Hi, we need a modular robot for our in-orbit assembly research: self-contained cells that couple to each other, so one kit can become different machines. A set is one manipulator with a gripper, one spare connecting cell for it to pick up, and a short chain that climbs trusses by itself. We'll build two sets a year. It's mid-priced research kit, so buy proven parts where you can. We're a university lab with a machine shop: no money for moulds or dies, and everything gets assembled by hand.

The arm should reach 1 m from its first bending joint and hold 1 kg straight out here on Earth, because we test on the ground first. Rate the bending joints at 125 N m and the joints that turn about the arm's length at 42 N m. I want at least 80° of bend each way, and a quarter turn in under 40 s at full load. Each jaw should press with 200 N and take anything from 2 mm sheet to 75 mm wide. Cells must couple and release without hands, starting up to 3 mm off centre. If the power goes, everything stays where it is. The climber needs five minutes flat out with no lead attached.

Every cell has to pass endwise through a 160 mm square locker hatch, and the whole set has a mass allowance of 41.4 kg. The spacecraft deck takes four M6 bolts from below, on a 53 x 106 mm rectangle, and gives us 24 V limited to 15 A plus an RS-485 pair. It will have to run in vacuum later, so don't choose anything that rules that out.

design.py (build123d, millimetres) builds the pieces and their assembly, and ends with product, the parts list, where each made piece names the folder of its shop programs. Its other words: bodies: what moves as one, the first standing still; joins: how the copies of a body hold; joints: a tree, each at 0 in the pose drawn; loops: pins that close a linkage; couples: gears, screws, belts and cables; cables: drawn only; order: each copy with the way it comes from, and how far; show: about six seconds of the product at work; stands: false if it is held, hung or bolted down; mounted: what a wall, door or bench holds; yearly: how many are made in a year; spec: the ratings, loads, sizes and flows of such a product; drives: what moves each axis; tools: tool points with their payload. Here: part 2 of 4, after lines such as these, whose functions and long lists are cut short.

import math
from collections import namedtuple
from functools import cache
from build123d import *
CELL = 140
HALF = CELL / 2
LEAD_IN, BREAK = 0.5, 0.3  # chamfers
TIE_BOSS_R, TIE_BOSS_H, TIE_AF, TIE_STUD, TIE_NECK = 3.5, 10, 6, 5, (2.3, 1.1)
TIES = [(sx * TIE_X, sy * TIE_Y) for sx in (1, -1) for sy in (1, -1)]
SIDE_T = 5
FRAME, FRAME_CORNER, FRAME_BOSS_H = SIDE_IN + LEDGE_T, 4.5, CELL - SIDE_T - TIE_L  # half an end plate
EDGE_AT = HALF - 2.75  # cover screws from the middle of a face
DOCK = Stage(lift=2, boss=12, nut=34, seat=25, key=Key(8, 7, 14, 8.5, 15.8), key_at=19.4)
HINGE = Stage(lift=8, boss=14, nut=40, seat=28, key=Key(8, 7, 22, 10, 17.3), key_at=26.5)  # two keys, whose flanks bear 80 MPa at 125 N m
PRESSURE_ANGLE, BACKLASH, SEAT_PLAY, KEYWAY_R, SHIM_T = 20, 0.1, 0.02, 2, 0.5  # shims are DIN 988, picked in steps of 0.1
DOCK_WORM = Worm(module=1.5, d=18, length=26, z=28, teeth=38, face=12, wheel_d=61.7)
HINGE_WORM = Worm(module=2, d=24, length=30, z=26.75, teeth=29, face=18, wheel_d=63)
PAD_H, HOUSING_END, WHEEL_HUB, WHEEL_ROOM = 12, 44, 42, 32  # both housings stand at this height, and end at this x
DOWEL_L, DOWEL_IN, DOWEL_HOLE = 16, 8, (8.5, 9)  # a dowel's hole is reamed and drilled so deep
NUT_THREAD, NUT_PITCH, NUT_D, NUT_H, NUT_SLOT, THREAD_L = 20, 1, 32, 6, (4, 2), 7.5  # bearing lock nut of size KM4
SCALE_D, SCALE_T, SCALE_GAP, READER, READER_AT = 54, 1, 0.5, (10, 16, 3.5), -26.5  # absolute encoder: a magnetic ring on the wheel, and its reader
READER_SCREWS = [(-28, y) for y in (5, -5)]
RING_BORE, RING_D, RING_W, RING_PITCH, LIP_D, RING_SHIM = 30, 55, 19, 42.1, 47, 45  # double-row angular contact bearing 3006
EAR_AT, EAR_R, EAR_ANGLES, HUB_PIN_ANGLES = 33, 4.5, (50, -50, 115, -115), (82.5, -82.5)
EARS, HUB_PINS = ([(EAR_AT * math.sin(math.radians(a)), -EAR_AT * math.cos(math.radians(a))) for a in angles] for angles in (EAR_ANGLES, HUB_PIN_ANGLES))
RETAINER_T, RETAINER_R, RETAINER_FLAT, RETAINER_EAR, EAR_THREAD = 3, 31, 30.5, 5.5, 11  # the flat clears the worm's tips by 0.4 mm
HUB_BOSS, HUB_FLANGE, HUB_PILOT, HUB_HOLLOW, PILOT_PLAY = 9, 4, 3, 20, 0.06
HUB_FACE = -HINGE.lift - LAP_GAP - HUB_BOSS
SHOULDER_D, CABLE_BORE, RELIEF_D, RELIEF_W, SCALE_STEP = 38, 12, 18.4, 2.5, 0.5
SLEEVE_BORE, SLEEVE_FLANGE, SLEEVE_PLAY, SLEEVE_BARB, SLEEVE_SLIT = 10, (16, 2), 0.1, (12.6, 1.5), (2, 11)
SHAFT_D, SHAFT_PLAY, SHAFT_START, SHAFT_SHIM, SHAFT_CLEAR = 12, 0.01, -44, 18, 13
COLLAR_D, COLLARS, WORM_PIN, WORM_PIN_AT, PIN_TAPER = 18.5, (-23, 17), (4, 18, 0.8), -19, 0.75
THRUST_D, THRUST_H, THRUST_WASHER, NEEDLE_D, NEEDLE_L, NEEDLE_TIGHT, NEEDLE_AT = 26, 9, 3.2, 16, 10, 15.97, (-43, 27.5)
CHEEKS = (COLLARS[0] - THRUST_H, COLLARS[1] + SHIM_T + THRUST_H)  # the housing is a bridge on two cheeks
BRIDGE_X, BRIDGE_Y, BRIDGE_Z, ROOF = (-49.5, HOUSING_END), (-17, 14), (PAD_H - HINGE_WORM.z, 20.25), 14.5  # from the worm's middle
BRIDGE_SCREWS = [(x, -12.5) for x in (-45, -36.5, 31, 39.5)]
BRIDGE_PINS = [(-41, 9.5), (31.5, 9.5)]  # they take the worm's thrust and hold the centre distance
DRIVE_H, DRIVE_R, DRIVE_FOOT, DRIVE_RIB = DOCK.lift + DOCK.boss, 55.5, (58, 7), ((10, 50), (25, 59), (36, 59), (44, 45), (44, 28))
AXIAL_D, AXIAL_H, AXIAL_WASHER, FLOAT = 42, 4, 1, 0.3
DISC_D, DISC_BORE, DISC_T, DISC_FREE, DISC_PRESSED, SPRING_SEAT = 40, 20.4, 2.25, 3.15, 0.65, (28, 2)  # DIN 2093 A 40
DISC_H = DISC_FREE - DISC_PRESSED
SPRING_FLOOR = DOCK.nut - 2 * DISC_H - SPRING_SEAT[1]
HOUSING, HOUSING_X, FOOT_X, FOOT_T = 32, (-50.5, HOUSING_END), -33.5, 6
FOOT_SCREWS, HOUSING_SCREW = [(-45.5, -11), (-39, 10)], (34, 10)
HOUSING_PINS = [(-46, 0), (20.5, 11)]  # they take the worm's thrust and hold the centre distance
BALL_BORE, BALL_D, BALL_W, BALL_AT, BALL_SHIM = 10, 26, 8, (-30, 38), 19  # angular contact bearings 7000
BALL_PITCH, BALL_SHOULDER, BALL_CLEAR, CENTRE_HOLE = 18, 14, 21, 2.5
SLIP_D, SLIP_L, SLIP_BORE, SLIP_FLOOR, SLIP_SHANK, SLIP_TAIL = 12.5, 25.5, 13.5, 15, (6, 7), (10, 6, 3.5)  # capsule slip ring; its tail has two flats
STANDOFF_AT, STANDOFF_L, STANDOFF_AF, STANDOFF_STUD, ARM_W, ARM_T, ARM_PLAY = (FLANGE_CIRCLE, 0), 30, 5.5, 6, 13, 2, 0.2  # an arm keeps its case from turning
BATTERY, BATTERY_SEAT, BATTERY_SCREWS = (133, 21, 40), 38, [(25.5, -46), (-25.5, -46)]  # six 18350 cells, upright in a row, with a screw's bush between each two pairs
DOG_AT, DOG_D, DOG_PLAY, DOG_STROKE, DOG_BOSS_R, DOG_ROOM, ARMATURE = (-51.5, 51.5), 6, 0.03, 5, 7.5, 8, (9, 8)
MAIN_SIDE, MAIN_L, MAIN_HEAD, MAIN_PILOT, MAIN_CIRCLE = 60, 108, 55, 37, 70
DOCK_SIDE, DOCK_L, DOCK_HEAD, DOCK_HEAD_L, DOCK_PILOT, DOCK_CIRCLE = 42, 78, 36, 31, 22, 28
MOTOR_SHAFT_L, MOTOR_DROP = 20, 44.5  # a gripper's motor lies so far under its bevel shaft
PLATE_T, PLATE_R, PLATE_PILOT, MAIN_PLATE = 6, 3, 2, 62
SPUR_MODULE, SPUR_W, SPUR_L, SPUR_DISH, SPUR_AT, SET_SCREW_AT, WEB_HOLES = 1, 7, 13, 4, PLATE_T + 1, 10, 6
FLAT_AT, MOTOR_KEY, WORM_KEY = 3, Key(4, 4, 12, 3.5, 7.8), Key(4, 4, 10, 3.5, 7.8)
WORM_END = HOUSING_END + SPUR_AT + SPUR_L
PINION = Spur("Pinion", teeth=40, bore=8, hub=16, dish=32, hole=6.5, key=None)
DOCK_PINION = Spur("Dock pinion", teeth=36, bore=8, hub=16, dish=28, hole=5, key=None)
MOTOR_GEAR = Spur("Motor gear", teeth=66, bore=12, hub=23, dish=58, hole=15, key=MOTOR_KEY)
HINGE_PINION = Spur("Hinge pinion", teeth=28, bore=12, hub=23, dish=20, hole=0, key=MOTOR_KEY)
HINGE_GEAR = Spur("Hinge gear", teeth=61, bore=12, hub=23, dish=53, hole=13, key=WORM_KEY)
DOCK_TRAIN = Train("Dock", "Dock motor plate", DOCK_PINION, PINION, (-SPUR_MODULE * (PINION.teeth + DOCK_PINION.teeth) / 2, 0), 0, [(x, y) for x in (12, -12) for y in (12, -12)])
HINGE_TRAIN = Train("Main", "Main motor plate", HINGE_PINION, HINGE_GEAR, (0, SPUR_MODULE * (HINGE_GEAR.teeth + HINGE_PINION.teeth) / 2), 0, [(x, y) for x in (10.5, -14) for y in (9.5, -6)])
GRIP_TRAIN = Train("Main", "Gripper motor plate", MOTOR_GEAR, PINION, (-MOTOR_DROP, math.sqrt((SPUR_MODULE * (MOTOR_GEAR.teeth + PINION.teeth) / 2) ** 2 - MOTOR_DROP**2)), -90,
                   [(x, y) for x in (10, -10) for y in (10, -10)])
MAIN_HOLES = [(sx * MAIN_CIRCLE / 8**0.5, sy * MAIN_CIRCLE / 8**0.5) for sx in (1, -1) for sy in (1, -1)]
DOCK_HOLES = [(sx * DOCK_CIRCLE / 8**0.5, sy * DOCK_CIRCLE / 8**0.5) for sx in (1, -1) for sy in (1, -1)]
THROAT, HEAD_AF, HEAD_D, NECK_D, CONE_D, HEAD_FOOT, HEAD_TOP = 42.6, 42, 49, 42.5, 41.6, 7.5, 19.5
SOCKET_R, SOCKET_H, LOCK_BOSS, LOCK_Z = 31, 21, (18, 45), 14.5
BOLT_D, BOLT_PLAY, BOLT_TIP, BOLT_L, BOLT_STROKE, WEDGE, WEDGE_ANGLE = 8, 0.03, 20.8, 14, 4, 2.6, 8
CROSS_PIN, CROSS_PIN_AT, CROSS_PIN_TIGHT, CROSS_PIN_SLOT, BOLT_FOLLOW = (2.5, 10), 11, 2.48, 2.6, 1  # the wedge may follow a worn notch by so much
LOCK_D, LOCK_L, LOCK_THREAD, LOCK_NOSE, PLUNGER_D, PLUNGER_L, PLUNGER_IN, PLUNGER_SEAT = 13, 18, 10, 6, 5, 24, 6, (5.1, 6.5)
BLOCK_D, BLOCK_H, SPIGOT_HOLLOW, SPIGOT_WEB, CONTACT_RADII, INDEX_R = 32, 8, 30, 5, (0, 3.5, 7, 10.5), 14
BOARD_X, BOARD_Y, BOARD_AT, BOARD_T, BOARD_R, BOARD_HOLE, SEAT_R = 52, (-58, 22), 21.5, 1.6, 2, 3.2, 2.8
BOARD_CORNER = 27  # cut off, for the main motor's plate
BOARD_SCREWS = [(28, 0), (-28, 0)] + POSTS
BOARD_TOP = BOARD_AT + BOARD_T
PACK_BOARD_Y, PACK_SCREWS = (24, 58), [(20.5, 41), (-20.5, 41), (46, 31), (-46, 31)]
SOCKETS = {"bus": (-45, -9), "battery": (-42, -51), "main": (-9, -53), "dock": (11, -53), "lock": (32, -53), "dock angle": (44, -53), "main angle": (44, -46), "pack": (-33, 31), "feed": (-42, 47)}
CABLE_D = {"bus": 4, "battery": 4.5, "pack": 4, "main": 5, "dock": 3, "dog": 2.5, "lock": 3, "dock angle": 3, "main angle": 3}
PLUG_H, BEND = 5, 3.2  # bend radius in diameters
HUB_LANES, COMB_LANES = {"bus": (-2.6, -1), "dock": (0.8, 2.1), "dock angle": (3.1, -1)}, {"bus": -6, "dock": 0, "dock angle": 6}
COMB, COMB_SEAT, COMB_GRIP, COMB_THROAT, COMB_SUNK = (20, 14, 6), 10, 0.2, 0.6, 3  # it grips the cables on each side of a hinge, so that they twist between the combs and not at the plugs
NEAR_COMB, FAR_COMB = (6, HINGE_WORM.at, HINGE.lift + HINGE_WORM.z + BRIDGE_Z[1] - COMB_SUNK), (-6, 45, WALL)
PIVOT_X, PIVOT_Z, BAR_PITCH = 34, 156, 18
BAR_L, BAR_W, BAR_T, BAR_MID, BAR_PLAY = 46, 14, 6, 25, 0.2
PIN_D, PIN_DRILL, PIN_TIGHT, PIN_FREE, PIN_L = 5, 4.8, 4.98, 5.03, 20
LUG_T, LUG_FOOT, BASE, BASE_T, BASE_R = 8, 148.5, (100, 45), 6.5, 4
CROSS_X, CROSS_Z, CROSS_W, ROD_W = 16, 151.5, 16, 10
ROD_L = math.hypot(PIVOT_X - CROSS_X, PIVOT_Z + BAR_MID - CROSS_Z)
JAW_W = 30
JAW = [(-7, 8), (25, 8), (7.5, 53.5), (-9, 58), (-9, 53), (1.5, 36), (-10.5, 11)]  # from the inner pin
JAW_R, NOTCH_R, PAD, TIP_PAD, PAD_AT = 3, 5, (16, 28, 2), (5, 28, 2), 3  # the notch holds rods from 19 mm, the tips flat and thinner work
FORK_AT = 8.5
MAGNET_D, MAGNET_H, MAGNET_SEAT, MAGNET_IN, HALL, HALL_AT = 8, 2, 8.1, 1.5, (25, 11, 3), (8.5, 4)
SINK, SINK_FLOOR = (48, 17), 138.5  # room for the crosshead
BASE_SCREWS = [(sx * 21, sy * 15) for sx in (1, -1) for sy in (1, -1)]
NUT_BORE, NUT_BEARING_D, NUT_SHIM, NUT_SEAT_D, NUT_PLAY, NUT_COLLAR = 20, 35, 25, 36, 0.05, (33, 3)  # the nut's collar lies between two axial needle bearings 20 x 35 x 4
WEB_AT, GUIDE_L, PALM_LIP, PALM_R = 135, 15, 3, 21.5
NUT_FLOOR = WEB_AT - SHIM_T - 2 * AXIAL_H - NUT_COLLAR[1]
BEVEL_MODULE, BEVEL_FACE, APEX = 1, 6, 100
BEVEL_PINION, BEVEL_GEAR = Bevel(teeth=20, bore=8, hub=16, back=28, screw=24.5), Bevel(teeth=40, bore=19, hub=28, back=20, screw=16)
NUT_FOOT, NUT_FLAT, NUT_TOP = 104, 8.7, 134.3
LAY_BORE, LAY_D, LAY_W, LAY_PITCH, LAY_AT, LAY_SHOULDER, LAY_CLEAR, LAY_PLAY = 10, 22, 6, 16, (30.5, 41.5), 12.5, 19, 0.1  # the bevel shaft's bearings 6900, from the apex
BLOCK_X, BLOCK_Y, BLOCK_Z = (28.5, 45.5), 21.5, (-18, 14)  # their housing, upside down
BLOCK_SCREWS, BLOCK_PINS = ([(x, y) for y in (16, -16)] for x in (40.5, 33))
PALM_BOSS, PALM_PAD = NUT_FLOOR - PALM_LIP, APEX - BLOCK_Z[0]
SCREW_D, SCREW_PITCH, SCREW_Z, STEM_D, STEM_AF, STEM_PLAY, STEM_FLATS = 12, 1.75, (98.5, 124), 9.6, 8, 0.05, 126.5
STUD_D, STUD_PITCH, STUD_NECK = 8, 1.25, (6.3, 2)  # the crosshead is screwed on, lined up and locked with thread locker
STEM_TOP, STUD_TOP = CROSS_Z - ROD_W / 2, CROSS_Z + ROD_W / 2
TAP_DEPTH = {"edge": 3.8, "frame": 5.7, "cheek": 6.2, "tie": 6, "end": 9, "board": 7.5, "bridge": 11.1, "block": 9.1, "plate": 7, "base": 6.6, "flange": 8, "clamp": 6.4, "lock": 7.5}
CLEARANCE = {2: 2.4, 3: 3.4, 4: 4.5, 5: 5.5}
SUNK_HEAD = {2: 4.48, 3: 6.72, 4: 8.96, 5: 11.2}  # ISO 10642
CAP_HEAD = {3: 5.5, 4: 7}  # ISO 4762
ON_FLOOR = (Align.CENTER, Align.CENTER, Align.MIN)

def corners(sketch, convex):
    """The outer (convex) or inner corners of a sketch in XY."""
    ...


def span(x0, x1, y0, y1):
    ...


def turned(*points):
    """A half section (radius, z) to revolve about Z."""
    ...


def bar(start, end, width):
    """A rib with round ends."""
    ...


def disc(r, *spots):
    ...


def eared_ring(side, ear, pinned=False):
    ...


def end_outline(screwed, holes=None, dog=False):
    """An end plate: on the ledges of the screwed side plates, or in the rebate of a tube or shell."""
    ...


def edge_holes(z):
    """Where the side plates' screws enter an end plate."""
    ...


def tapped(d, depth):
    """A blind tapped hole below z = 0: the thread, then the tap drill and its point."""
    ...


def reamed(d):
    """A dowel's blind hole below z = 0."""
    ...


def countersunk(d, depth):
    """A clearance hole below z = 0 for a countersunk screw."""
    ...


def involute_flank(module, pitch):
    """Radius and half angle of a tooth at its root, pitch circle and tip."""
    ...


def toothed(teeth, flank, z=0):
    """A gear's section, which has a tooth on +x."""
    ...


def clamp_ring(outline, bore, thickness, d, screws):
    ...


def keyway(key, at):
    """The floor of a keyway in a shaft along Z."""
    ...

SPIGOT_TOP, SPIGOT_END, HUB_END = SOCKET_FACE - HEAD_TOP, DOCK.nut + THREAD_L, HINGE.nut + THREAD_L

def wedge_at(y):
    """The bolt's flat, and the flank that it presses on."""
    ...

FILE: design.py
def make_lock_bolt():
    """Along Z from its tip; the solenoid's plunger is pinned into its back."""
    r, (seat, deep) = (BOLT_D - BOLT_PLAY) / 2, PLUNGER_SEAT
    with BuildPart() as bolt:
        revolve(turned((0, 0), (r - LEAD_IN, 0), (r, LEAD_IN), (r, BOLT_L), (seat / 2, BOLT_L), (seat / 2, BOLT_L - deep), (0, BOLT_L - deep)), Axis.Z)
        with BuildSketch(Plane.XZ):
            Polygon((-WEDGE, 0), (wedge_at(BOLT_TIP + BOLT_L), BOLT_L), (-BOLT_D, BOLT_L), (-BOLT_D, 0), align=None)
        extrude(amount=BOLT_D, both=True, mode=Mode.SUBTRACT)
        with Locations(Pos(0, 0, CROSS_PIN_AT) * Rot(90, 0, 0)):
            Cylinder(CROSS_PIN_TIGHT / 2, 2 * BOLT_D, mode=Mode.SUBTRACT)
    return bolt.part


def make_torque_arm():
    (tail, flats, _), outline = SLIP_TAIL, bar((-SLIP_TAIL[0] / 4, 0), STANDOFF_AT, ARM_W)
    with BuildPart() as arm:
        with BuildSketch():
            add(outline)
            RectangleRounded(tail + 2, flats + ARM_PLAY, LEAD_IN, mode=Mode.SUBTRACT)
            with Locations(STANDOFF_AT):
                Circle(CLEARANCE[3] / 2, mode=Mode.SUBTRACT)
        extrude(amount=ARM_T)
    return arm.part


def make_hub():
    flange, back, pilot, bore = eared_ring(-1, EAR_R, pinned=True), HUB_FACE - HUB_FLANGE, (RING_D - PILOT_PLAY) / 2, CABLE_BORE / 2
    shoulder, ring, seat, thread = HINGE.boss - RING_W, RING_BORE / 2, (HINGE.seat - SEAT_PLAY) / 2, NUT_THREAD / 2
    step, seat_end, start = HINGE.boss - BREAK, HINGE.nut - RELIEF_W, HINGE.nut + 0.15
    with BuildPart() as hub:
        extrude(Plane.XY.offset(back) * flange, amount=HUB_FLANGE)
        revolve(turned((SHOULDER_D / 2, shoulder), (ring, shoulder), (ring, step - LEAD_IN), (ring - LEAD_IN, step), (seat, step), (seat, seat_end - LEAD_IN), (seat - LEAD_IN, seat_end),
                       (RELIEF_D / 2, seat_end), (RELIEF_D / 2, start), (thread, start), (thread, HUB_END - 1), (thread - 1, HUB_END), (bore, HUB_END), (bore, LEAD_IN), (bore + LEAD_IN, 0),
                       (bore + LEAD_IN, HUB_FACE), (pilot, HUB_FACE), (pilot, HUB_FACE + HUB_PILOT - LEAD_IN), (pilot - LEAD_IN, HUB_FACE + HUB_PILOT), (SHOULDER_D / 2, HUB_FACE + HUB_PILOT)), Axis.Z)
        revolve(turned((0, back), (HUB_HOLLOW / 2 + 1, back), (HUB_HOLLOW / 2, back + 1), (HUB_HOLLOW / 2, 0), (0, 0)), Axis.Z, mode=Mode.SUBTRACT)
        with BuildSketch(*[Plane(Rot(0, 0, turn) * keyway(HINGE.key, HINGE.key_at).location) for turn in (0, 180)]):
            RectangleRounded(HINGE.key.length + 2 * KEYWAY_R, HINGE.key.w, KEYWAY_R)
        extrude(amount=HINGE.key.h, mode=Mode.SUBTRACT)
    return hub.part


BARB_AT = HUB_END + SLEEVE_PLAY
SLEEVE_END = BARB_AT + SLEEVE_BARB[1]


def make_cable_sleeve():
    bore, r, flange = SLEEVE_BORE / 2, (CABLE_BORE - SLEEVE_PLAY) / 2, SLEEVE_FLANGE[0] / 2
    with BuildPart() as sleeve:
        revolve(turned((bore + 1, -SLEEVE_FLANGE[1]), (flange, -SLEEVE_FLANGE[1]), (flange, 0), (r, 0), (r, BARB_AT), (SLEEVE_BARB[0] / 2, BARB_AT), (SLEEVE_BARB[0] / 2, BARB_AT + BREAK), (r, SLEEVE_END),
                       (bore + BREAK, SLEEVE_END), (bore, SLEEVE_END - BREAK), (bore, 1 - SLEEVE_FLANGE[1])), Axis.Z)
        with BuildSketch(Plane.XY.offset(SLEEVE_END)):  # two slits make four fingers of the barbed end
            for turn in (0, 90):
                Rectangle(SLEEVE_FLANGE[0], SLEEVE_SLIT[0], rotation=turn)
        extrude(amount=-SLEEVE_SLIT[1], mode=Mode.SUBTRACT)
    return sleeve.part


def make_cable_comb():
    width, height, thickness = COMB
    with BuildPart() as comb:
        with BuildSketch():
            add(span(-width / 2, width / 2, 0, height))
            for socket, x in COMB_LANES.items():
                with Locations((x, COMB_SEAT)):
                    Circle((CABLE_D[socket] - COMB_GRIP) / 2, mode=Mode.SUBTRACT)
                    Rectangle(COMB_THROAT * CABLE_D[socket], height, align=(Align.CENTER, Align.MIN), mode=Mode.SUBTRACT)
        extrude(amount=thickness)
    return comb.part


def make_retainer():
    blank = clamp_ring(eared_ring(1, RETAINER_EAR), LIP_D, RETAINER_T, 4, EARS)
    with BuildPart() as retainer:
        add(blank)
        extrude(span(-RETAINER_R, RETAINER_R, RETAINER_FLAT, HALF), amount=RETAINER_T, mode=Mode.SUBTRACT)
    return retainer.part


def threaded(blank, worm):
    wide = worm.root_w / 2 + (worm.tip + 0.2 - worm.root) * math.tan(math.radians(PRESSURE_ANGLE))
    groove = turned((worm.root, -worm.root_w / 2), (worm.tip + 0.2, -wide), (worm.tip + 0.2, wide), (worm.root, worm.root_w / 2))
    one_turn, turns = Solid.sweep(groove, Wire([Edge.make_helix(worm.lead, worm.lead, worm.d / 2)]), is_frenet=True), math.ceil((worm.length / 2 + wide) / worm.lead)
    with BuildPart() as part:
        add(blank)
        for turn in range(-turns, turns):
            add(Pos(0, 0, turn * worm.lead) * one_turn, mode=Mode.SUBTRACT)
    return part.part


def pinion_end(end):
    """A shaft's end from its last journal on: the seat of a pinion, and the centre hole."""
    ring, r, seat = BALL_BORE / 2, (PINION.bore - SEAT_PLAY) / 2, end - SPUR_L + SPUR_DISH
    return [(ring, seat - LEAD_IN), (ring - LEAD_IN, seat), (r, seat), (r, end - LEAD_IN), (r - LEAD_IN, end), (CENTRE_R, end), (0, end - CENTRE_HOLE)]


SET_FLAT, FLAT_L, CENTRE_R = span(FLAT_AT, PINION.bore, -PINION.bore, PINION.bore), SPUR_L - SPUR_W, CENTRE_HOLE * math.tan(math.radians(30))


def make_worm():
    ring, shoulder, (far, near) = BALL_BORE / 2, BALL_SHOULDER / 2, BALL_AT
    with BuildPart() as shaft:
        revolve(turned((0, far + CENTRE_HOLE), (CENTRE_R, far), (ring - LEAD_IN, far), (ring, far + LEAD_IN), (ring, far + BALL_W), (shoulder, far + BALL_W), (shoulder, near), (ring, near), *pinion_end(WORM_END)), Axis.Z)
        Cylinder(DOCK_WORM.tip, DOCK_WORM.length)
        extrude(Pos(0, 0, WORM_END) * SET_FLAT, amount=-FLAT_L, mode=Mode.SUBTRACT)
    return threaded(shaft.part, DOCK_WORM)


def make_hinge_worm_shaft():
    r = (SHAFT_D - SHAFT_PLAY) / 2
    with BuildPart() as shaft:
        revolve(turned((0, SHAFT_START + CENTRE_HOLE), (CENTRE_R, SHAFT_START), (r - LEAD_IN, SHAFT_START), (r, SHAFT_START + LEAD_IN), (r, WORM_END - LEAD_IN), (r - LEAD_IN, WORM_END),
                       (CENTRE_R, WORM_END), (0, WORM_END - CENTRE_HOLE)), Axis.Z)
        with BuildSketch(keyway(WORM_KEY, WORM_END)):  # open at the shaft's end
            RectangleRounded(2 * (WORM_KEY.length + KEYWAY_R), WORM_KEY.w, 0.75 * KEYWAY_R)
        extrude(amount=WORM_KEY.h, mode=Mode.SUBTRACT)
        with Locations(Pos(0, 0, WORM_PIN_AT) * Rot(0, 90, 0)):
            Cylinder(WORM_PIN[0] / 2, 2 * SHAFT_D, mode=Mode.SUBTRACT)
    return shaft.part


BORE_FLOOR = BALL_AT[0] - SHIM_T


def end_holes(train, end):
    """Where a motor plate's screws enter its housing."""
    return [Rot(0, 90, 0) * Pos(x, y, end) for x, y in train.screws]


def make_worm_housing():
    long, short, hole, dowel, r, half = countersunk(4, HOUSING), countersunk(4, FOOT_T), tapped(3, TAP_DEPTH["plate"]), reamed(PIN_FREE), BALL_D / 2, HOUSING / 2
    with BuildPart() as housing:
        with BuildSketch(Plane.XY.offset(-half)):
            add(span(*HOUSING_X, -half, half))
            with Locations((0, -DOCK_WORM.at)):  # room for the wheel, and for the dog
                Circle(WHEEL_ROOM, mode=Mode.SUBTRACT)
                with Locations(DOG_AT):
                    Circle(DOG_ROOM, mode=Mode.SUBTRACT)
        extrude(amount=HOUSING)
        extrude(Pos(0, 0, half) * span(HOUSING_X[0], FOOT_X, -half, half), amount=FOOT_T - HOUSING, mode=Mode.SUBTRACT)
        bore = turned((0, BORE_FLOOR - 1), (BALL_CLEAR / 2, BORE_FLOOR - 1), (BALL_CLEAR / 2, BORE_FLOOR), (r, BORE_FLOOR), (r, HOUSING_END - LEAD_IN), (r + LEAD_IN, HOUSING_END), (0, HOUSING_END))
        revolve(Rot(0, 90, 0) * bore, Axis.X, mode=Mode.SUBTRACT)
        with Locations((*HOUSING_SCREW, half)):
            add(long, mode=Mode.SUBTRACT)
        with Locations(*[(x, y, FOOT_T - half) for x, y in FOOT_SCREWS]):
            add(short, mode=Mode.SUBTRACT)
        with Locations(*[Pos(x, y, -half) * Rot(180, 0, 0) for x, y in HOUSING_PINS]):
            add(dowel, mode=Mode.SUBTRACT)
        with Locations(*end_holes(DOCK_TRAIN, HOUSING_END)):
            add(hole, mode=Mode.SUBTRACT)
    return housing.part


ROOF_SCREWS = [(y, -x - HINGE_WORM.at) for x, y in READER_SCREWS]


def make_hinge_housing():
    hole, dowel, (foot, top), r, (width, _, thickness) = tapped(3, TAP_DEPTH["plate"]), reamed(PIN_FREE), BRIDGE_Z, NEEDLE_TIGHT / 2, COMB
    with BuildPart() as housing:
        with BuildSketch(Plane.XY.offset(foot)):
            add(span(*BRIDGE_X, *BRIDGE_Y))
            with Locations(*BRIDGE_SCREWS):
                Circle(CLEARANCE[4] / 2, mode=Mode.SUBTRACT)
            with Locations(*ROOF_SCREWS):  # the encoder's reader hangs under the roof
                Circle(1, mode=Mode.SUBTRACT)
        extrude(amount=top - foot)
        extrude(Pos(0, 0, foot) * span(*CHEEKS, *BRIDGE_Y), amount=ROOF - foot, mode=Mode.SUBTRACT)
        revolve(Rot(0, 90, 0) * turned((0, BRIDGE_X[0]), (r, BRIDGE_X[0]), (r, HOUSING_END - LEAD_IN), (r + LEAD_IN, HOUSING_END), (0, HOUSING_END)), Axis.X, mode=Mode.SUBTRACT)
        with BuildSketch(Plane.XY.offset(top)):  # seat of the cable comb
            with Locations((NEAR_COMB[0], 0)):
                RectangleRounded(width + 2 * KEYWAY_R, thickness + COMB_GRIP, KEYWAY_R)
        extrude(amount=-COMB_SUNK, mode=Mode.SUBTRACT)
        with Locations(*[Pos(x, y, foot) * Rot(180, 0, 0) for x, y in BRIDGE_PINS]):
            add(dowel, mode=Mode.SUBTRACT)
        with Locations(*end_holes(HINGE_TRAIN, HOUSING_END)):
            add(hole, mode=Mode.SUBTRACT)
    return housing.part


def motor_screws(train):
    return [(train.at[0] + x, train.at[1] + y) for x, y in (DOCK_HOLES if train is DOCK_TRAIN else MAIN_HOLES)]


def motor_plate(train, points, clear, bearing=None):
    """It carries the gearmotor. It centres on the shaft's bearing and clamps it, or has a pilot for the housing's bore."""
    small, r = train is DOCK_TRAIN, (NEEDLE_TIGHT - SEAT_PLAY) / 2
    sinks = ((train.screws, countersunk(3, PLATE_T)), (motor_screws(train), countersunk(3 if small else 5, PLATE_T)))
    with BuildPart() as plate:
        with BuildSketch() as outline:
            Polygon(*points, align=None)
            fillet(outline.vertices(), PLATE_R)
            with Locations(train.at):
                Circle((DOCK_PILOT if small else MAIN_PILOT) / 2, mode=Mode.SUBTRACT)
            Circle(clear / 2, mode=Mode.SUBTRACT)
        extrude(amount=PLATE_T)
        if bearing:
            Cylinder(bearing / 2, PLATE_PILOT, align=ON_FLOOR, mode=Mode.SUBTRACT)
        else:
            revolve(turned((clear / 2, 0), (clear / 2, -PLATE_PILOT), (r - BREAK, -PLATE_PILOT), (r, BREAK - PLATE_PILOT), (r, 0)), Axis.Z)
        for spots, sink in sinks:
            with Locations(*[(x, y, PLATE_T) for x, y in spots]):
                add(sink, mode=Mode.SUBTRACT)
    return plate.part


def make_main_motor_plate():
    m, y, (foot, top) = MAIN_PLATE / 2, HINGE_TRAIN.at[1], BRIDGE_Z
    return motor_plate(HINGE_TRAIN, [(-top, -SHAFT_D), (-foot, -SHAFT_D), (m, y - m), (m, y + m), (-m, y + m), (-m, y - m)], SHAFT_CLEAR)


def make_dock_motor_plate():
    h, x = HOUSING / 2, DOCK_TRAIN.at[0]
    return motor_plate(DOCK_TRAIN, [(x - h, -h), (h, -h), (h, h), (x - h, h)], BALL_CLEAR, BALL_D)


def make_gripper_motor_plate():
    h, m, (x, y) = BLOCK_Z[1] + LEAD_IN, MAIN_PLATE / 2, GRIP_TRAIN.at
    return motor_plate(GRIP_TRAIN, [(-h, -h), (h, -h), (h, h), (x + m, y + m), (x - m, y + m), (x - m, y - m), (x, y - m)], LAY_CLEAR, LAY_D)


def web_holes(spur):
    r = (spur.hub + spur.dish) / 4
    return [(r * math.cos(a), r * math.sin(a)) for a in (math.tau * (k + 0.5) / WEB_HOLES for k in range(WEB_HOLES * bool(spur.hole)))]

def spur_gear(spur):
    section, bore = toothed(spur.teeth, involute_flank(SPUR_MODULE, SPUR_MODULE * spur.teeth / 2)), spur.bore / 2
    with BuildPart() as gear:
        extrude(section, amount=SPUR_W, dir=(0, 0, 1))
        Cylinder(spur.hub / 2, SPUR_L, align=ON_FLOOR)
        revolve(turned((0, 0), (spur.dish / 2, 0), (spur.dish / 2, SPUR_DISH), (bore + BREAK, SPUR_DISH), (bore, SPUR_DISH + BREAK), (bore, SPUR_L), (0, SPUR_L)), Axis.Z, mode=Mode.SUBTRACT)
        with Locations(Pos(0, 0, SET_SCREW_AT) * Rot(0, 90, 0)):
            Cylinder(2, spur.hub, align=ON_FLOOR, mode=Mode.SUBTRACT)
        if spur.hole:
            with Locations(*web_holes(spur)):
                Cylinder(spur.hole / 2, SPUR_W, align=ON_FLOOR, mode=Mode.SUBTRACT)
        if spur.key:
            extrude(span(0, spur.key.top, -spur.key.w / 2, spur.key.w / 2), amount=SPUR_L, mode=Mode.SUBTRACT)
    return gear.part


def make_pinion():
    return spur_gear(PINION)


def make_dock_pinion():
    return spur_gear(DOCK_PINION)


def make_motor_gear():
    return spur_gear(MOTOR_GEAR)


def make_hinge_pinion():
    return spur_gear(HINGE_PINION)


def make_hinge_gear():
    return spur_gear(HINGE_GEAR)


# ---- Gripper
PALM_SCREWS, PALM_PINS = ([(-x, y) for x, y in spots] for spots in (BLOCK_SCREWS, BLOCK_PINS))
LAY_END = BLOCK_X[1] + SPUR_AT + SPUR_L


def make_palm():
    outline, edge, base_hole, sink, r = end_outline(True), tapped(2, TAP_DEPTH["frame"]), tapped(4, TAP_DEPTH["base"]), countersunk(3, SIDE_T), NUT_SEAT_D / 2
    holes = ((PALM_SCREWS, tapped(4, TAP_DEPTH["block"])), (PALM_PINS, reamed(PIN_TIGHT)))
    with BuildPart() as palm:
        extrude(Plane.XY.offset(CELL - SIDE_T) * outline, amount=SIDE_T)
        with BuildSketch(Plane.XY.offset(PALM_BOSS)):
            Circle(PALM_R)
            add(span(-BLOCK_X[1], 0, -PALM_R, PALM_R))
        extrude(amount=CELL - SIDE_T - PALM_BOSS)
        extrude(Pos(0, 0, PALM_PAD) * span(-BLOCK_X[1], -BLOCK_X[0], -PALM_R, PALM_R), amount=PALM_BOSS - PALM_PAD)
        revolve(turned((0, PALM_BOSS), (NUT_BORE / 2, PALM_BOSS), (NUT_BORE / 2, NUT_FLOOR), (r, NUT_FLOOR), (r, CELL - BREAK), (r + BREAK, CELL), (0, CELL)), Axis.Z, mode=Mode.SUBTRACT)
        with BuildSketch(Plane.XY.offset(SINK_FLOOR)):
            RectangleRounded(*SINK, JAW_R)
        extrude(amount=CELL - SINK_FLOOR, mode=Mode.SUBTRACT)
        with Locations(*edge_holes(HALF + EDGE_AT)):
            add(edge, mode=Mode.SUBTRACT)
        for spots, hole in holes:
            with Locations(*[Pos(x, y, PALM_PAD) * Rot(180, 0, 0) for x, y in spots]):
                add(hole, mode=Mode.SUBTRACT)
        for spots, hole in ((BASE_SCREWS, base_hole), (TIES, sink)):
            with Locations(*[(x, y, CELL) for x, y in spots]):
                add(hole, mode=Mode.SUBTRACT)
    return palm.part


def make_finger_base():
    sink, r = countersunk(4, BASE_T), BAR_W / 2
    inner, outer, spigot = PIVOT_X - r, PIVOT_X + BAR_PITCH + r, NUT_SEAT_D / 2 - SEAT_PLAY
    with BuildPart() as base:
        with BuildSketch(Plane.XY.offset(CELL)):
            RectangleRounded(*BASE, BASE_R)
        extrude(amount=BASE_T)
        with BuildSketch(Plane.XZ) as lugs:
            Polygon((inner, CELL), (BASE[0] / 2, CELL), (BASE[0] / 2, LUG_FOOT), (outer, PIVOT_Z - 1), (outer, PIVOT_Z + r), (inner, PIVOT_Z + r), align=None)
            fillet(lugs.vertices().group_by(Axis.Y)[1], JAW_R)
            fillet(lugs.vertices().group_by(Axis.Y)[-1], r)
            with Locations((PIVOT_X, PIVOT_Z), (PIVOT_X + BAR_PITCH, PIVOT_Z)):
                Circle(PIN_FREE / 2, mode=Mode.SUBTRACT)
            mirror(about=Plane.YZ)
        extrude(amount=LUG_T / 2, both=True)
        revolve(turned((0, WEB_AT), (spigot - LEAD_IN, WEB_AT), (spigot, WEB_AT + LEAD_IN), (spigot, CELL), (0, CELL)), Axis.Z)  # holds the nut's bearings, over a shim that takes up their play
        with BuildSketch(Plane.XY.offset(SINK_FLOOR)):
            RectangleRounded(*SINK, JAW_R)
        extrude(amount=CELL + BASE_T - SINK_FLOOR, mode=Mode.SUBTRACT)
        with BuildSketch(Plane.XY.offset(WEB_AT)):  # keeps the screw rod from turning
            RectangleRounded(STEM_AF + 2 * STEM_PLAY, GUIDE_L, JAW_R)
        extrude(amount=SINK_FLOOR - WEB_AT, mode=Mode.SUBTRACT)
        with Locations(*[(x, y, CELL + BASE_T) for x, y in BASE_SCREWS]):
            add(sink, mode=Mode.SUBTRACT)
    return base.part


def make_bevel_housing():
    (foot, top), (start, end), r, floor = BLOCK_Z, BLOCK_X, LAY_D / 2, LAY_AT[0] - LAY_PLAY
    sink, hole, dowel = countersunk(4, top - foot), tapped(3, TAP_DEPTH["plate"]), reamed(PIN_FREE)
    with BuildPart() as housing:
        extrude(Pos(0, 0, foot) * span(start, end, -BLOCK_Y, BLOCK_Y), amount=top - foot)
        revolve(Rot(0, 90, 0) * turned((0, start), (LAY_CLEAR / 2, start), (LAY_CLEAR / 2, floor), (r, floor), (r, end - LEAD_IN), (r + LEAD_IN, end), (0, end)), Axis.X, mode=Mode.SUBTRACT)
        with Locations(*[(x, y, top) for x, y in BLOCK_SCREWS]):
            add(sink, mode=Mode.SUBTRACT)
        with Locations(*[Pos(x, y, foot) * Rot(180, 0, 0) for x, y in BLOCK_PINS]):
            add(dowel, mode=Mode.SUBTRACT)
        with Locations(*end_holes(GRIP_TRAIN, end)):
            add(hole, mode=Mode.SUBTRACT)
    return housing.part


LAY_START = BEVEL_PINION.back - 2 * BEVEL_FACE


def make_bevel_shaft():
    r, ring, shoulder, back, (far, near) = (BEVEL_PINION.bore - SEAT_PLAY) / 2, LAY_BORE / 2, LAY_SHOULDER / 2, BEVEL_PINION.back, LAY_AT
    with BuildPart() as shaft:
        revolve(turned((0, LAY_START), (r - LEAD_IN, LAY_START), (r, LAY_START + LEAD_IN), (r, back), (ring - LEAD_IN, back), (ring, back + LEAD_IN), (ring, far + LAY_W), (shoulder, far + LAY_W),
                       (shoulder, near), (ring, near), *pinion_end(LAY_END)), Axis.Z)
        for top in (BEVEL_PINION.screw + FLAT_L / 2, LAY_END):
            extrude(Pos(0, 0, top) * SET_FLAT, amount=-FLAT_L, mode=Mode.SUBTRACT)
    return shaft.part


NUT_SHOULDER, COLLAR_AT = APEX + BEVEL_GEAR.back, NUT_FLOOR + AXIAL_H


def make_lead_nut():
    seat, r, collar, top, bore = (BEVEL_GEAR.bore - SEAT_PLAY) / 2, (NUT_BORE - NUT_PLAY) / 2, NUT_COLLAR[0] / 2, COLLAR_AT + NUT_COLLAR[1], SCREW_D / 2
    with BuildPart() as nut:
        revolve(turned((bore, NUT_FOOT), (seat - LEAD_IN, NUT_FOOT), (seat, NUT_FOOT + LEAD_IN), (seat, NUT_SHOULDER), (r, NUT_SHOULDER), (r, COLLAR_AT), (collar, COLLAR_AT), (collar, top), (r, top),
                       (r, NUT_TOP - BREAK), (r - BREAK, NUT_TOP), (bore + 0.25, NUT_TOP), (bore + 0.25, NUT_SHOULDER), (bore, NUT_SHOULDER)), Axis.Z)
        extrude(Pos(0, 0, APEX + BEVEL_GEAR.screw + FLAT_L / 2) * span(NUT_FLAT, collar, -collar, collar), amount=-FLAT_L, mode=Mode.SUBTRACT)
    return nut.part


def make_screw_rod():
    r, stem, stud, neck, relief, (foot, top) = SCREW_D / 2, STEM_D / 2, STUD_D / 2, STUD_NECK[0] / 2, STEM_TOP + STUD_NECK[1], SCREW_Z
    with BuildPart() as rod:
        revolve(turned((0, foot + MAGNET_IN), (MAGNET_SEAT / 2, foot + MAGNET_IN), (MAGNET_SEAT / 2, foot), (r - 1, foot), (r, foot + 1), (r, top), (stem, top), (stem, STEM_TOP),
                       (neck, STEM_TOP), (neck, relief), (stud, relief), (stud, STUD_TOP - 1), (stud - 1, STUD_TOP), (0, STUD_TOP)), Axis.Z)
        for side in (1, -1):
            extrude(Rot(0, 0, 90 - 90 * side) * Pos(0, 0, STEM_FLATS) * span(STEM_AF / 2, r, -r, r), amount=STEM_TOP - STEM_FLATS, mode=Mode.SUBTRACT)
    return rod.part


def make_crosshead():
    with BuildPart() as crosshead:
        with BuildSketch(Plane.XZ):
            SlotCenterToCenter(2 * CROSS_X, ROD_W)
            with Locations((-CROSS_X, 0), (CROSS_X, 0)):
                Circle(PIN_TIGHT / 2, mode=Mode.SUBTRACT)
        extrude(amount=CROSS_W / 2, both=True)
        with BuildSketch():  # forks for the push rods
            with Locations(*[(s * (FORK_AT + CROSS_X), 0) for s in (1, -1)]):
                RectangleRounded(2 * CROSS_X, LUG_T + 2 * BAR_PLAY, JAW_R)
        extrude(amount=ROD_W / 2, both=True, mode=Mode.SUBTRACT)
        Cylinder(STUD_D / 2, ROD_W, mode=Mode.SUBTRACT)  # the screw rod's thread
    return crosshead.part


def link(length, width, thickness, holes, hole_d):
    with BuildPart() as bar:
        with BuildSketch():
            with Locations((0, length / 2)):
                SlotCenterToCenter(length, width, rotation=90)
            with Locations(*[(0, y) for y in holes]):
                Circle(hole_d / 2, mode=Mode.SUBTRACT)
        extrude(amount=thickness)
    return bar.part


def make_outer_bar():
    return link(BAR_L, BAR_W, BAR_T, (0, BAR_L), PIN_TIGHT)


def make_inner_bar():
    return link(BAR_L, BAR_W, BAR_T, (0, BAR_MID, BAR_L), PIN_TIGHT)


def make_push_rod():
    return link(ROD_L, ROD_W, LUG_T, (0, ROD_L), PIN_FREE)


def make_jaw():
    r = BAR_W / 2
    with BuildPart() as jaw:
        with BuildSketch() as profile:
            Polygon(*JAW, align=None)
            fillet(corners(profile.sketch_local, convex=False), NOTCH_R)
        extrude(amount=JAW_W / 2, both=True)
        with BuildSketch() as tongue:
            Polygon((-r, -r), (BAR_PITCH + r, -r), JAW[1], JAW[-1], JAW[0], align=None)
            fillet(tongue.vertices().group_by(Axis.Y)[0], r)
            fillet(corners(tongue.sketch_local, convex=False), NOTCH_R)
            with Locations((0, 0), (BAR_PITCH, 0)):
                Circle(PIN_FREE / 2, mode=Mode.SUBTRACT)
        extrude(amount=LUG_T / 2, both=True)
    return jaw.part


def rubber_pad(size):
    with BuildPart() as pad:
        Box(*size, align=ON_FLOOR)
    return pad.part


def make_jaw_pad():
    return rubber_pad(PAD)


def make_tip_pad():
    return rubber_pad(TIP_PAD)


def make_controller():
    with BuildPart() as board:
        with BuildSketch() as outline:
            add(span(-BOARD_X, BOARD_X, *BOARD_Y))
            chamfer(outline.vertices().group_by(Axis.Y)[-1].sort_by(Axis.X)[-1], BOARD_CORNER)
            fillet(outline.vertices(), BOARD_R)
            with Locations(*BOARD_SCREWS):
                Circle(BOARD_HOLE / 2, mode=Mode.SUBTRACT)
        extrude(amount=BOARD_T)
    return board.part


def make_battery_board():
    with BuildPart() as board:
        with BuildSketch() as outline:
            add(span(-BOARD_X, BOARD_X, *PACK_BOARD_Y))
            fillet(outline.vertices(), BOARD_R)
            with Locations(*PACK_SCREWS):
                Circle(BOARD_HOLE / 2, mode=Mode.SUBTRACT)
        extrude(amount=BOARD_T)
    return board.part


# ---- Bought parts
def square_stack(side, corner):
    with BuildSketch() as stack:
        Rectangle(side, side)
        chamfer(stack.vertices(), corner)
    return stack.sketch


MAIN_LEAD = (MAIN_SIDE / 2 + 4, 0, 10 - MAIN_L)
DOCK_LEAD = (-DOCK_SIDE / 2 - 4, 0, 6 - DOCK_L)
DOG_LEAD = (DOCK_LEAD[0] + 2, 0, DOCK_LEAD[2] - 3.5)  # two cores of the dock motor's cable go on from its terminal box to the dog


def make_main_motor_case():
    flange, stack = square_stack(MAIN_SIDE, 2), square_stack(MAIN_SIDE, 6)
    with BuildPart() as case:
        extrude(flange, amount=-10)
        Cylinder(MAIN_PILOT / 2, 2, align=ON_FLOOR)
        with Locations((0, 0, -50)):  # strain wave head
            Cylinder(MAIN_HEAD / 2, 40, align=ON_FLOOR)
        extrude(Plane.XY.offset(-50) * flange, amount=-12)
        extrude(Plane.XY.offset(-62) * stack, amount=74 - MAIN_L)
        extrude(Plane.XY.offset(-MAIN_L) * flange, amount=12)
        with Locations(MAIN_LEAD):
            Box(4, 14, 8, align=(Align.MAX, Align.CENTER, Align.CENTER))
        with Locations((0, 0, -15)):
            Cylinder(MOTOR_GEAR.bore / 2 + 0.03, 20, align=ON_FLOOR, mode=Mode.SUBTRACT)
        with Locations(*[(x, y, -10) for x, y in MAIN_HOLES]):
            Cylinder(2.5, 10, align=ON_FLOOR, mode=Mode.SUBTRACT)
    return case.part


def make_main_motor_output():
    with BuildPart() as output:
        with Locations((0, 0, -15)):
            Cylinder(MOTOR_GEAR.bore / 2, MOTOR_SHAFT_L + 15, align=ON_FLOOR)
        extrude(Pos(0, 0, MOTOR_SHAFT_L) * span(0, MOTOR_KEY.floor + MOTOR_KEY.h, -MOTOR_KEY.w / 2, MOTOR_KEY.w / 2), amount=-MOTOR_KEY.length)
    return output.part


def make_dock_motor_case():
    stack = square_stack(DOCK_SIDE, 4)
    with BuildPart() as case:
        extrude(Plane.XY.offset(-DOCK_L) * stack, amount=DOCK_L - DOCK_HEAD_L)
        with Locations((0, 0, -DOCK_HEAD_L)):  # planetary head
            Cylinder(DOCK_HEAD / 2, DOCK_HEAD_L, align=ON_FLOOR)
        Cylinder(DOCK_PILOT / 2, 2, align=ON_FLOOR)
        with Locations(DOCK_LEAD):
            Box(4, 12, 7, align=(Align.MIN, Align.CENTER, Align.CENTER))
        with Locations((0, 0, -12)):
            Cylinder(PINION.bore / 2 + 0.03, 20, align=ON_FLOOR, mode=Mode.SUBTRACT)
        with Locations(*[(x, y, -8) for x, y in DOCK_HOLES]):
            Cylinder(1.5, 8, align=ON_FLOOR, mode=Mode.SUBTRACT)
    return case.part


def make_dock_motor_output():
    with BuildPart() as output:
        with Locations((0, 0, -12)):
            Cylinder(PINION.bore / 2, MOTOR_SHAFT_L + 12, align=ON_FLOOR)
        extrude(Pos(0, 0, MOTOR_SHAFT_L) * span(FLAT_AT, PINION.bore, -PINION.bore, PINION.bore), amount=-12, mode=Mode.SUBTRACT)
    return output.part


def make_bearing_ring(seat, pitch, width, track):
    """One ring of a bearing, from its seat's diameter to the track."""
    side = 1 if seat > pitch else -1
    r, p, c = seat / 2, pitch / 2 + 0.05 * side, width / 2
    with BuildPart() as ring:
        revolve(turned((r - 0.3 * side, 0), (r, 0.3), (r, width - 0.3), (r - 0.3 * side, width), (p + side, width), (p + side, c + track + 0.5), (p, c + track), (p + track, c), (p, c - track), (p + side, c - track - 0.5), (p + side, 0)), Axis.Z)
    return ring.part


def make_ring(bore, d, height):
    """A shim, a thrust washer, or the rollers of a needle bearing with their race."""
    with BuildPart() as ring:
        with BuildSketch():
            Circle(d / 2)
            Circle(bore / 2, mode=Mode.SUBTRACT)
        extrude(amount=height)
    return ring.part


def make_axial_rollers():
    with BuildPart() as rollers:
        extrude(Plane.XY.offset(AXIAL_WASHER) * (disc(NUT_BEARING_D / 2) - disc(NUT_BORE / 2)), amount=AXIAL_H - AXIAL_WASHER)
    return rollers.part


def make_thrust_shaft_washer():
    bore, r, pitch, back = SHAFT_D / 2, THRUST_D / 2, (SHAFT_D + THRUST_D) / 4, THRUST_H - THRUST_WASHER
    with BuildPart() as washer:
        revolve(turned((bore, THRUST_H), (bore, back), (pitch - 2, back), (pitch - 2, THRUST_WASHER), (pitch + 2, THRUST_WASHER), (pitch + 2, back), (r, back), (r, THRUST_H)), Axis.Z)
    return washer.part


def make_disc_spring():
    """As it is pressed in a docked cell; its outer edge stands on z = 0."""
    with BuildPart() as spring:
        revolve(turned((DISC_D / 2, 0), (DISC_D / 2, DISC_T), (DISC_BORE / 2, DISC_H), (DISC_BORE / 2, DISC_H - DISC_T)), Axis.Z)
    return spring.part


def make_spring_pin():
    """Its slot lies in the line of the load."""
    d, length, wall = WORM_PIN
    with BuildPart() as pin:
        revolve(turned((d / 2 - wall, 0), (d / 2 - wall / 2, 0), (d / 2, -PIN_TAPER), (d / 2, PIN_TAPER - length), (d / 2 - wall / 2, -length), (d / 2 - wall, -length)), Axis.Z)
        extrude(span(-0.3 * wall, 0.3 * wall, -d, 0), amount=length, dir=(0, 0, -1), mode=Mode.SUBTRACT)
    return pin.part


def make_hinge_worm():
    with BuildPart() as blank:
        Cylinder(HINGE_WORM.tip, HINGE_WORM.length)
    cut = threaded(blank.part, HINGE_WORM)
    with BuildPart() as worm:
        add(cut)
        with Locations((0, 0, COLLARS[0])):
            Cylinder(COLLAR_D / 2, COLLARS[1] - COLLARS[0], align=ON_FLOOR)
            Cylinder(SHAFT_D / 2, COLLARS[1] - COLLARS[0], align=ON_FLOOR, mode=Mode.SUBTRACT)
        with Locations(Pos(0, 0, WORM_PIN_AT) * Rot(0, 90, 0)):
            Cylinder(WORM_PIN[0] / 2, 2 * COLLAR_D, mode=Mode.SUBTRACT)
    return worm.part


def wheel_section(worm, z):
    """The teeth at z from the worm's axis: what its thread leaves as both turn."""
    pitch, reach, step = worm.at - worm.d / 2, math.sqrt((worm.tip + worm.module / 4) ** 2 - z**2), math.tau / worm.teeth
    radii = (worm.at - reach, (worm.at - reach + worm.wheel_d / 2) / 2, worm.wheel_d / 2)

    def flank(r, side):
        angles = []
        for depth in (worm.at - r + (reach - worm.at + r) * k / 20 for k in range(21)):
            half = (worm.lead - worm.root_w + BACKLASH) / 2 - (math.hypot(depth, z) - worm.root) * math.tan(math.radians(PRESSURE_ANGLE)) + side * worm.lead * math.atan2(z, depth) / math.tau
            chord = math.sqrt(max(r**2 - (worm.at - depth) ** 2, 0))
            angles += [math.asin(x / r) - (x - half) / pitch for x in (chord, -chord)]
        return side * max(angles)
    flanks = [[(r, flank(max(r, radii[0] + BREAK), side)) for r in radii[::side]] for side in (-1, 1)]
    runs = [[(r * math.cos(a + (k + 0.5) * step), r * math.sin(a + (k + 0.5) * step), z) for r, a in points] for k in range(worm.teeth) for points in flanks]
    return Wire([edge for run, following in zip(runs, runs[1:] + runs) for edge in (Edge.make_three_point_arc(*run), Edge.make_line(run[-1], following[0]))])


def throated_wheel(stage, worm, keys):
    teeth, bore, hub, foot, top = Solid.make_loft([wheel_section(worm, k * worm.face / 4) for k in range(-2, 3)]), stage.seat / 2, WHEEL_HUB / 2, stage.boss - worm.z, stage.nut - worm.z
    with BuildPart() as wheel:
        add(teeth)
        Torus(worm.at, worm.d / 2 - worm.module, mode=Mode.SUBTRACT)
        revolve(turned((0, foot), (hub - 1, foot), (hub, foot + 1), (hub, top), (0, top)), Axis.Z)
        revolve(turned((0, foot), (bore + LEAD_IN, foot), (bore, foot + LEAD_IN), (bore, top), (0, top)), Axis.Z, mode=Mode.SUBTRACT)
        with BuildSketch(Plane.XY.offset(foot)):
            with PolarLocations(0, keys):
                add(span(0, stage.key.top, -stage.key.w / 2, stage.key.w / 2))
        extrude(amount=top - foot, mode=Mode.SUBTRACT)
    return wheel.part


def make_worm_wheel():
    """At 42 N m its flanks bear 440 MPa (ISO 14521). The disc springs lie in its dish."""
    blank = throated_wheel(DOCK, DOCK_WORM, 1)
    with BuildPart() as wheel:
        add(blank)
        with Locations((0, 0, SPRING_FLOOR - DOCK_WORM.z)):
            Cylinder(DISC_D / 2 + LEAD_IN, DOCK_WORM.face, align=ON_FLOOR, mode=Mode.SUBTRACT)
    return wheel.part


def make_hinge_wheel():
    """At 125 N m its flanks bear 650 MPa, on a ground worm; this bronze allows 660 for 25000 hours (ISO 14521)."""
    blank, step = throated_wheel(HINGE, HINGE_WORM, 2), make_ring(WHEEL_HUB, SCALE_D, SCALE_STEP)
    with BuildPart() as wheel:
        add([blank, Pos(0, 0, HINGE_WORM.face / 2) * step])
    return wheel.part


def make_bevel_gear(gear, mate):
    """Along Z from the apex. At the peak grip the flanks bear 610 MPa along a line, hard steel on hard steel."""
    cone, heel = math.atan2(gear.teeth, mate.teeth), BEVEL_MODULE * math.hypot(gear.teeth, mate.teeth) / 2
    pitch, toe, deep = heel * math.tan(cone), 1 - BEVEL_FACE / heel, 2 * BEVEL_MODULE
    flank = [(math.tan(cone + math.atan((r - pitch) / heel)), half / math.cos(cone)) for r, half in involute_flank(BEVEL_MODULE, pitch)]
    sections = [toothed(gear.teeth, [(r * z, half) for r, half in flank], z) for z in (BEVEL_FACE / 2, gear.back + 1)]
    rim = [(k * (heel * math.sin(cone) + s * math.cos(cone)), k * (heel * math.cos(cone) - s * math.sin(cone))) for k, s in ((toe, -deep), (toe, deep), (1, deep), (1, -deep))]
    with BuildPart() as bevel:
        loft(sections, ruled=True)
        revolve(turned((gear.bore / 2, rim[0][1]), *rim, (gear.hub / 2, rim[-1][1]), (gear.hub / 2, gear.back), (gear.bore / 2, gear.back)), Axis.Z, mode=Mode.INTERSECT)
        with Locations(Pos(0, 0, gear.screw) * Rot(0, 90, 0)):
            Cylinder(2, gear.hub / 2, align=ON_FLOOR, mode=Mode.SUBTRACT)
    return bevel.part


PLUNGER_AT = BOLT_TIP + BOLT_L - PLUNGER_IN - LOCK_BOSS[1]


def solenoid(*inside):
    """A tubular case with a threaded nose. Inside: its bore, from the back to the nose."""
    with BuildPart() as body:
        revolve(turned((LOCK_THREAD / 2, -LOCK_NOSE), (LOCK_THREAD / 2, 0), (LOCK_D / 2, 0), (LOCK_D / 2, LOCK_L), (0, LOCK_L), *inside), Axis.Z)
        with BuildSketch(Plane.XY.offset(LOCK_L)):
            RegularPolygon(2.5, 6, major_radius=False)
        extrude(amount=-2.5, mode=Mode.SUBTRACT)
    return body.part


def make_lock_body():
    bore, back = PLUNGER_D / 2 + 0.03, PLUNGER_AT + PLUNGER_L + BOLT_STROKE
    return solenoid((0, back), (bore, back), (bore, -LOCK_NOSE))


def make_dog_body():
    bore, wide, back = DOG_D / 2 + 0.03, ARMATURE[0] / 2 + 0.03, DOG_STROKE + ARMATURE[1]
    return solenoid((0, back), (wide, back), (wide, 0), (bore, 0), (bore, -LOCK_NOSE))


def make_dog_plunger():
    r, wide, back = DOG_D / 2, ARMATURE[0] / 2, DOG_STROKE + ARMATURE[1]
    with BuildPart() as plunger:
        revolve(turned((0, -DRIVE_H), (r - LEAD_IN, -DRIVE_H), (r, LEAD_IN - DRIVE_H), (r, DOG_STROKE), (wide, DOG_STROKE), (wide, back), (0, back)), Axis.Z)
    return plunger.part


def make_lock_plunger():
    with BuildPart() as plunger:
        with Locations((0, 0, PLUNGER_AT)):
            Cylinder(PLUNGER_D / 2, PLUNGER_L, align=ON_FLOOR)
        with Locations(Pos(0, 0, BOLT_TIP + CROSS_PIN_AT - LOCK_BOSS[1]) * Rot(90, 0, 0)):
            Cylinder(CROSS_PIN[0] / 2 + 0.02, PLUNGER_D, mode=Mode.SUBTRACT)
    return plunger.part


def make_contact_block():
    """Pins for four rings, and one that finds one of four pads when the bayonet is home."""
    with BuildPart() as block:
        Cylinder(BLOCK_D / 2 - 0.03, BLOCK_H, align=ON_FLOOR)
        with Locations(*[Rot(0, 0, 120 * k + 60 * n) * Pos(r, 0, BLOCK_H) for n, r in enumerate(CONTACT_RADII) for k in range(3 if r else 1)], (INDEX_R, 0, BLOCK_H)):
            Cylinder(0.8, BOARD_AT - HEAD_TOP, align=ON_FLOOR)
    return block.part


SLIP_TOP = SLIP_FLOOR + 1 + SLIP_L


def make_slip_ring_case():
    tail, flats, length = SLIP_TAIL
    with BuildPart() as case:
        with Locations((0, 0, SLIP_FLOOR + 1)):
            Cylinder(SLIP_D / 2, SLIP_L, align=ON_FLOOR)
            Cylinder(SLIP_SHANK[0] / 2 + 0.03, SLIP_L - 5, align=ON_FLOOR, mode=Mode.SUBTRACT)
        with BuildSketch(Plane.XY.offset(SLIP_TOP)):
            Circle(tail / 2)
            Rectangle(tail, flats, mode=Mode.INTERSECT)
        extrude(amount=length)
    return case.part


def make_slip_ring_rotor():
    r, foot = SLIP_SHANK[0] / 2, SLIP_FLOOR - SLIP_SHANK[1]
    with BuildPart() as rotor:
        revolve(turned((0, foot), (r, foot), (r, SLIP_FLOOR), (r + 1.5, SLIP_FLOOR), (r + 1.5, SLIP_FLOOR + 0.8), (r, SLIP_FLOOR + 0.8), (r, SLIP_TOP - 5.2), (0, SLIP_TOP - 5.2)), Axis.Z)
    return rotor.part


def make_standoff():
    with BuildPart() as standoff:
        with BuildSketch():
            RegularPolygon(STANDOFF_AF / 2, 6, major_radius=False, rotation=30)
        extrude(amount=STANDOFF_L)
        revolve(turned((0, 0), (1.2, 0), (1.2, -0.75), (1.5, -0.75), (1.5, BREAK - STANDOFF_STUD), (1.2, -STANDOFF_STUD), (0, -STANDOFF_STUD)), Axis.Z)
        with Locations((0, 0, STANDOFF_L - STANDOFF_STUD)):
            Cylinder(1.5, STANDOFF_STUD, align=ON_FLOOR, mode=Mode.SUBTRACT)
    return standoff.part


def make_encoder_reader():
    sink = countersunk(2, READER[2])
    with BuildPart() as reader:
        with Locations((READER_AT, 0)):
            Box(*READER, align=ON_FLOOR)
        with Locations(*[(x, y, READER[2]) for x, y in READER_SCREWS]):
            add(sink, mode=Mode.SUBTRACT)
    return reader.part


def make_battery():
    with BuildPart() as pack:
        with BuildSketch():
            RectangleRounded(*BATTERY[:2], BATTERY[1] / 2 - 1)
        extrude(amount=BATTERY[2])
        with Locations(*[(x, 0, BATTERY[2]) for x, _ in BATTERY_SCREWS]):  # the heads lie above the cells
            CounterBoreHole(CLEARANCE[4] / 2, CAP_HEAD[4] / 2 + LEAD_IN, BATTERY[2] - BATTERY_SEAT)
    return pack.part


def make_hall_sensor():
    with BuildPart() as sensor:
        Box(*HALL, align=ON_FLOOR)
    return sensor.part


def make_round(d, length, edge):
    """A dowel pin or a disc magnet."""
    with BuildPart() as pin:
        Cylinder(d / 2, length, align=ON_FLOOR)
        chamfer(pin.edges().filter_by(GeomType.CIRCLE), edge)
    return pin.part


def make_parallel_key(size):
    with BuildPart() as key:
        Box(size.length, size.w, size.h, align=ON_FLOOR)
    return key.part


def make_shaft_nut():
    with BuildPart() as nut:
        with BuildSketch():
            Circle(NUT_D / 2)
            Circle(NUT_THREAD / 2, mode=Mode.SUBTRACT)
            with PolarLocations(NUT_D / 2, 4):
                Rectangle(2 * NUT_SLOT[1], NUT_SLOT[0], mode=Mode.SUBTRACT)
        extrude(amount=NUT_H)
    return nut.part


def make_screw(d, length, head):
    """ISO 4762 ("cap"), ISO 10642 ("sunk") or ISO 4026 ("set"). Every screw goes in with thread locker."""
    r, tip = d / 2, 0.1 * d
    if head == "cap":
        top, key, outline = d, {3: 2.5, 4: 3}[d], [(r, 0), (CAP_HEAD[d] / 2, 0), (CAP_HEAD[d] / 2, d - tip), (CAP_HEAD[d] / 2 - tip, d)]
    elif head == "sunk":
        top, key, outline = 0, {2: 1.3, 3: 2, 4: 2.5, 5: 3}[d], [(r, r - SUNK_HEAD[d] / 2), (SUNK_HEAD[d] / 2, 0)]
    else:
        top, key, outline = 0, d / 2, [(r, 0)]
    with BuildPart() as screw:
        revolve(turned((0, -length), (r - tip, -length), (r, tip - length), *outline, (0, top)), Axis.Z)
        with BuildSketch(Plane.XY.offset(top)):
            RegularPolygon(key / 2, 6, major_radius=False)
        extrude(amount=-0.45 * d, mode=Mode.SUBTRACT)
    return screw.part


# ---- Layout: the place and body of every copy, with joints, drives, cables and the order of assembly
places, bodies = {}, {"deck": []}
joints, drives, couples, loops, joins, cables, order, tools, mounted = ([] for _ in range(9))
UP, DOWN, TURN_OVER, ALONG_X = (0, 0, 1), (0, 0, -1), Rot(180, 0, 0), Rot(0, 90, 0)
POST_FEET = {"Cube socket plate": TIE_BOSS_H, "Frame socket plate": FRAME_BOSS_H}


def point(frame, *p):
    return [round(v, 4) for v in (frame * Pos(*p)).position]


def way(frame, *d):
    return [round(v, 6) for v in (frame * Pos(*d)).position - frame.position]


def copy_of(piece, place, body):
    places.setdefault(piece, []).append(place)
    bodies.setdefault(body, []).append(name := f"{piece}-{len(places[piece])}")
    return name


def step(copies, frame=None, side=UP, travel=40, **more):
    copies = [copies] if isinstance(copies, str) else list(copies)
    return {"put": copies, **more} if frame is None else {"put": copies, "from": way(frame, *side), "travel": travel, **more}


def group(name, steps):
    order.append({"group": name, "steps": steps})
    return "@" + name


def screws(piece, frame, spots, z, body, travel=25):
    return step([copy_of(piece, frame * Pos(x, y, z), body) for x, y in spots], frame, UP, travel)


def joint(name, kind, on, moves, frame, axis=UP, limits=None, **more):
    joints.append({"name": name, "type": kind, "on": on, "moves": moves, "at": point(frame, 0, 0, 0), "axis": way(frame, *axis), **({"range": list(limits)} if limits else {}), **more})


def plug(socket):
    return *SOCKETS[socket], BOARD_TOP + PLUG_H, *UP


def seen(frame, other, p):
    """A point of another frame."""
    return point(frame.inverse() * other, *p[:3])

def laid(kind, *route):
    """Straight runs that are joined by bends, as points with their directions. A corner may carry its own radius."""
    spots = [Vector(*p[:3]) for p in route]
    runs = [(b - a).normalized() for a, b in zip(spots, spots[1:])]
    points = [(spots[0], runs[0])]
    for corner, at, into, out in zip(route[1:], spots[1:], runs, runs[1:]):
        reach = (corner[3] if corner[3:] else BEND * CABLE_D[kind]) * math.tan(math.radians(into.get_angle(out)) / 2)
        points += [(at - into * reach, into), (at + out * reach, out)]
    points.append((spots[-1], runs[-1]))
    return [(*p, *d) for k, (p, d) in enumerate(points) if k == 0 or (p - points[k - 1][0]).length > 1]


def cable(kind, *route):
    """Each stretch is a body, its frame and points in that frame; a point may carry its direction."""
    cables.append({"d": CABLE_D[kind], "finish": "black rubber", "through": [[body, point(frame, *p[:3]), *([way(frame, *p[3:])] if p[3:] else [])] for body, frame, ps in route for p in ps]})


def dowels(frame, spots, level, body, into):
    """Pressed in, so that they stand out of a face at that level."""
    pins = [copy_of("Pin 5x16", frame * Pos(x, y, level - DOWEL_IN), body) for x, y in spots]
    joins.extend([pin, into, "press"] for pin in pins)
    return step(pins, frame, UP, 70)


def key_in(key, shaft_at, at, body):
    """A key goes down beside its shaft, and then sideways into the keyway."""
    return {"put": [copy_of(f"Key {key.w}x{key.h}x{key.length}", shaft_at * keyway(key, at).location, body)], "path": [way(shaft_at, 0.7 * key.h, 0, 0), way(shaft_at, 0, 0, 60)]}


def bearing(piece, place, fixed, moving, parts=("outer ring", "inner ring")):
    return [copy_of(f"{piece} {part}", place, body) for part, body in zip(parts, (fixed, moving))]


def with_set_screw(piece, frame, tip, at, body):
    """A gear, and the step that adds its screw."""
    return copy_of(piece, frame, body), step(copy_of("Set screw M4x5", frame * Pos(tip + 5, 0, at) * ALONG_X, body), frame, (1, 0, 0), 10)


def gear_train(name, plate, body, train, angle):
    """Gearmotor and spur pair on the motor plate of a shaft that stands at this angle. Gives the steps, and the motor's copies and frame."""
    spinning, rotor, small, toward = name + " shaft", name + " motor", train is DOCK_TRAIN, math.degrees(math.atan2(train.at[1], train.at[0]))
    phase = toward + 180 - (180 - (toward - angle) * train.driven.teeth) / train.driving.teeth
    output_at, motor = (plate * Pos(*train.at) * Rot(0, 0, turn) for turn in (phase, train.turn))
    unit = [copy_of(train.motor + " gearmotor case", motor, body), copy_of(train.motor + " gearmotor output", output_at, rotor)]
    mount = group(name + " gearmotor", [step(unit), step(copy_of(train.plate, plate, body), plate, UP, 30), screws("Sunk screw M3x12" if small else "Sunk screw M5x16", plate, motor_screws(train), PLATE_T, body)])
    steps, gears = [step(mount, plate, UP, 110 if small else 140), screws("Sunk screw M3x12", plate, train.screws, PLATE_T, body)], []
    for spur, frame, on in ((train.driven, plate * Rot(0, 0, angle), spinning), (train.driving, output_at, rotor)):
        gear, screw = with_set_screw(spur.name, frame * Pos(0, 0, SPUR_AT), spur.key.floor + spur.key.h if spur.key else FLAT_AT, SET_SCREW_AT, on)
        gears.append(gear)
        steps.append(step(group(f"{on} {spur.name.lower()}", [step(gear), screw]), plate, UP, 20))
    joint(spinning, "hinge", body, spinning, plate)
    joint(rotor, "hinge", body, rotor, motor)
    couples.append({"follows": rotor, "drive": spinning, "ratio": -train.driven.teeth / train.driving.teeth, "between": gears[::-1]})
    return steps, unit, motor


def journalled(name, piece, shaft_at, kind, seats, body):
    """A shaft, and the shaft with its two ball bearings as a group."""
    shaft = copy_of(piece, shaft_at, name + " shaft")
    far, near = (bearing(kind, shaft_at * Pos(0, 0, z), body, name + " shaft") for z in seats)
    return shaft, group(name + " shaft with bearings", [step(shaft), step(far, shaft_at, DOWN, 25), step(near, shaft_at, UP, 35)])


def encoder_reader(frame, body):
    return [step(copy_of("Encoder reader", frame, body), frame, UP, 70), screws("Sunk screw M2x8", frame, READER_SCREWS, READER[2], body, 70)]


def worm_angle(worm, angle):
    return 270 + worm.teeth * (angle - 90)


def worm_joint(name, wall, fixed, moving, angle, limit, worm, pair, unit, rating):
    joint(name, "hinge", fixed, moving, wall, UP, (-limit - angle, limit - angle))
    couples.append({"follows": name + " shaft", "drive": name, "ratio": worm.teeth, "between": pair})
    drives.append({"joint": name, "by": unit, **rating})
